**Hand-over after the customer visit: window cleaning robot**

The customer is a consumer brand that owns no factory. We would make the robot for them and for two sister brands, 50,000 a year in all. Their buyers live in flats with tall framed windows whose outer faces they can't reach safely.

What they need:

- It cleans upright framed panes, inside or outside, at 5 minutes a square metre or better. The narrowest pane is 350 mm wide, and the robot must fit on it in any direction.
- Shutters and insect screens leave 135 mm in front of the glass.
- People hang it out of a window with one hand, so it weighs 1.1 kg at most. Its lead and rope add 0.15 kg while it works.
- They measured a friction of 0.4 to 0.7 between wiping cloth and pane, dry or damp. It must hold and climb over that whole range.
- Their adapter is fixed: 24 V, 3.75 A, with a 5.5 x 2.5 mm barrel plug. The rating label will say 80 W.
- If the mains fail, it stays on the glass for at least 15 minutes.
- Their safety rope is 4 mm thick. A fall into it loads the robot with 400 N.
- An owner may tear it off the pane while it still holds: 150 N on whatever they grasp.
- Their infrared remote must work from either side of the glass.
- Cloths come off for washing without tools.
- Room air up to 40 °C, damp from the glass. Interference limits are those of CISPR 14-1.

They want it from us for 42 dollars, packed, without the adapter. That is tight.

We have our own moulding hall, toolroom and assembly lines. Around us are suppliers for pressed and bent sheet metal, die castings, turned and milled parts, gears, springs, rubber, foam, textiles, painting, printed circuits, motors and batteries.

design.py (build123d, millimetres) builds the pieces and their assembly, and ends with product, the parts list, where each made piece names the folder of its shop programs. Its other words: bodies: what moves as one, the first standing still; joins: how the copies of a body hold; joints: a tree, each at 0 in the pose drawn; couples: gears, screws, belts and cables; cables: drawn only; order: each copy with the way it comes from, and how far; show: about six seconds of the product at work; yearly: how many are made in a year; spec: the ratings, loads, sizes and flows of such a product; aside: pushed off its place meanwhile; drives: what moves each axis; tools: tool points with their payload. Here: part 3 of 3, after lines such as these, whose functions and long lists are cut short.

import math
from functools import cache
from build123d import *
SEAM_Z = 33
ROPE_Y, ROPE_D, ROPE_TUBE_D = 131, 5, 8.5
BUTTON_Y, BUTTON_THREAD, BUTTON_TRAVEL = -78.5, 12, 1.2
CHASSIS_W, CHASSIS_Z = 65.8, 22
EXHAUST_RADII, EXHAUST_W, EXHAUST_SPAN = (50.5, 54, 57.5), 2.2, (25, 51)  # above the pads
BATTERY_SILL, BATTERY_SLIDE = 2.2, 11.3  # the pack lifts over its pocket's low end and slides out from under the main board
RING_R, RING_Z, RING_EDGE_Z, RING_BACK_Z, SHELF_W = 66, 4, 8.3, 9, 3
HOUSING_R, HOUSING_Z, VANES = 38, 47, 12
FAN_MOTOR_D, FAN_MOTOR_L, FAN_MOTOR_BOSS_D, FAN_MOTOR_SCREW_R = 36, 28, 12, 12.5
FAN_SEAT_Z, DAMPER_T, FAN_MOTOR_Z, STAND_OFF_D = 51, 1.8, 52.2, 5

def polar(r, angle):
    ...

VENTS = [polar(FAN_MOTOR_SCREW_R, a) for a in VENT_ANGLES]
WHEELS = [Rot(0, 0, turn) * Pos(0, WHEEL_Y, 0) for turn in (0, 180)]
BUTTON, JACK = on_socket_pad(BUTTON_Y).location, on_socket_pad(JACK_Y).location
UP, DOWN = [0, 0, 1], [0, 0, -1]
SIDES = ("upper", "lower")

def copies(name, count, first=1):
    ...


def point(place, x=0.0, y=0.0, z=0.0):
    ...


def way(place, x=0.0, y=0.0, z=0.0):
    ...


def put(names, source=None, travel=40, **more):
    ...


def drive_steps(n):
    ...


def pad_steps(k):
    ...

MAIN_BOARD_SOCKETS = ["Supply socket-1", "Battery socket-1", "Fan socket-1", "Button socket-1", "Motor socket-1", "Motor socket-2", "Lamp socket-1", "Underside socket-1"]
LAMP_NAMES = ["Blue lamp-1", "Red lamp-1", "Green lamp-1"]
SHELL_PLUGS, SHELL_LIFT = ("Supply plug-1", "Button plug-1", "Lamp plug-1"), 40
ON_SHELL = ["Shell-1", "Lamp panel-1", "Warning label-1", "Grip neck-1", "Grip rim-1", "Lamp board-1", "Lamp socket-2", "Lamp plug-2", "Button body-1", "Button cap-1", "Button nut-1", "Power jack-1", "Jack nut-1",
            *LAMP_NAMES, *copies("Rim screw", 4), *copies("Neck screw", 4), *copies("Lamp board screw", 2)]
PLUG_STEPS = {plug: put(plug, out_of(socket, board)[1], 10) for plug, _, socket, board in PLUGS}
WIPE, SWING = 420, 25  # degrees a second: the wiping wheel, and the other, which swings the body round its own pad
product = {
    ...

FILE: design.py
    "order": [
        put("Chassis-1"),
        {"group": "underside lamps", "steps": [put("Underside board-1"), put("Underside header-1", UP)]},
        {"group": "window", "steps": [put("Underside window-1"), put("@underside lamps", UP), put(copies("Underside board screw", 2), UP)]},
        {"group": "cover", "steps": [put("Chamber cover-1"), put("Chamber gasket-1", DOWN)]},
        put("@window", UP), put("@cover", UP), put(copies("Cover screw", 6), UP),
        *drive_steps(0), *drive_steps(1),
        {"group": "impeller", "steps": [put("Impeller-1"), put("Impeller shroud-1", DOWN)]},
        {"group": "fan", "steps": [
            put("Fan housing-1"), put("Fan damper-1", UP), put(["Fan motor-1", "Fan motor shaft-1"], UP), put(copies("Fan motor screw", 3), DOWN), put("@impeller", DOWN), put("Impeller nut-1", DOWN)]},
        put("@fan", UP), put(copies("Fan screw", 3), UP), put("Pressure tube-1", UP),
        {"group": "controller", "steps": [put("Main board-1"), put(MAIN_BOARD_SOCKETS, UP), put("Pressure sensor-1", DOWN)]},
        put("Battery foam-1", UP), put("@controller", UP), put(copies("Main board screw", 4), UP),
        {"group": "pack", "steps": [put("Battery-1"), put("Battery foam-2", UP)]},
        put("@pack", path=[[0, 0, BATTERY_SILL + 0.2], [0, BATTERY_SLIDE, 0], [0, 0, 45]]),
        # Each plug is crimped on its lead
        *[step for plug, step in PLUG_STEPS.items() if plug not in (*SHELL_PLUGS, *ON_SHELL)],
        {"group": "grip", "steps": [put("Grip neck-1"), put("Grip rim-1", UP), put(copies("Rim screw", 4), UP)]},
        {"group": "lamps", "steps": [put("Lamp board-1"), put([*LAMP_NAMES, "Lamp socket-2"], UP), PLUG_STEPS["Lamp plug-2"]]},
        {"group": "top", "steps": [
            put("Shell-1"), put("Lamp panel-1", UP), put("Warning label-1", UP), put("@grip", UP), put(copies("Neck screw", 4), DOWN, 50), put("@lamps", DOWN), put(copies("Lamp board screw", 2), DOWN),
            put(["Button body-1", "Button cap-1"], way(BUTTON, z=1)), put("Button nut-1", way(BUTTON, z=-1)), put("Power jack-1", way(JACK, z=-1), 45), put("Jack nut-1", way(JACK, z=1))]},
        # The shell is held up while its three leads are plugged; the grip stays open until the fan's lead is seen to lie in the throat
        put("@top", UP, 60), *[{**PLUG_STEPS[plug], "aside": {name: [0, 0, SHELL_LIFT] for name in ON_SHELL}} for plug in SHELL_PLUGS],
        put(copies("Shell screw", 6), DOWN), put("Grip lid-1", UP), put("Rating label-1", DOWN), *pad_steps(1), *pad_steps(2),
    ],
    "show": [
        {"move": {"button": BUTTON_TRAVEL}, "seconds": 0.3},
        {"move": {"button": 0}, "light": True, "seconds": 0.3},
        {"move": {"fan": 1080}, "seconds": 0.6},
        *[{"move": {"upper wheel": WIPE * upper - SWING * lower, "lower wheel": SWING * upper - WIPE * lower, "fan": 1080 + 2500 * (upper + lower)}, "seconds": 1, "steady": True}
          for upper, lower in ((1, 0), (1, 1), (2, 1), (2, 2), (3, 2))],
    ],
    "spec": {
        "size": [148, 295, 120], "grams": 990, "volts": 24, "watts": 80,
        "loads": [
            *[{"joint": f"{side} wheel", "newton_metres": 2.3} for side in SIDES],  # stalled at the current limit
            *[{"on": f"Wheel-{k}", "newtons": 37, "way": UP} for k in (1, 2)],  # the glass against each pad's suction
            {"on": "Grip neck-1", "newtons": 150, "way": UP},  # torn off the pane with the fan running
            {"on": "Chassis-1", "newtons": 400, "way": [0, 1, 0], "at": [0, ROPE_Y + ROPE_D / 2, SEAM_Z - 5]},  # a fall into the rope
        ],
        # The fan sucks: the air is 0.028 bar below the room's from the cloth to the impeller, and the cloth leaks by design
        "flows": [
            *[{"of": "air", "bar": 0.028, "in": point(w, 25, 0, RING_Z + 2), "out": point(w, *polar(EXHAUST_RADII[1], sum(EXHAUST_SPAN) / 2), CHASSIS_Z + 1), "bore": 2} for w in WHEELS],
            {"of": "air", "bar": 0.01, "in": [*VENTS[0], FAN_MOTOR_Z + FAN_MOTOR_L - 1], "out": [*VENTS[0], HOUSING_Z], "bore": 4},  # cools the fan motor
        ],
    },
}
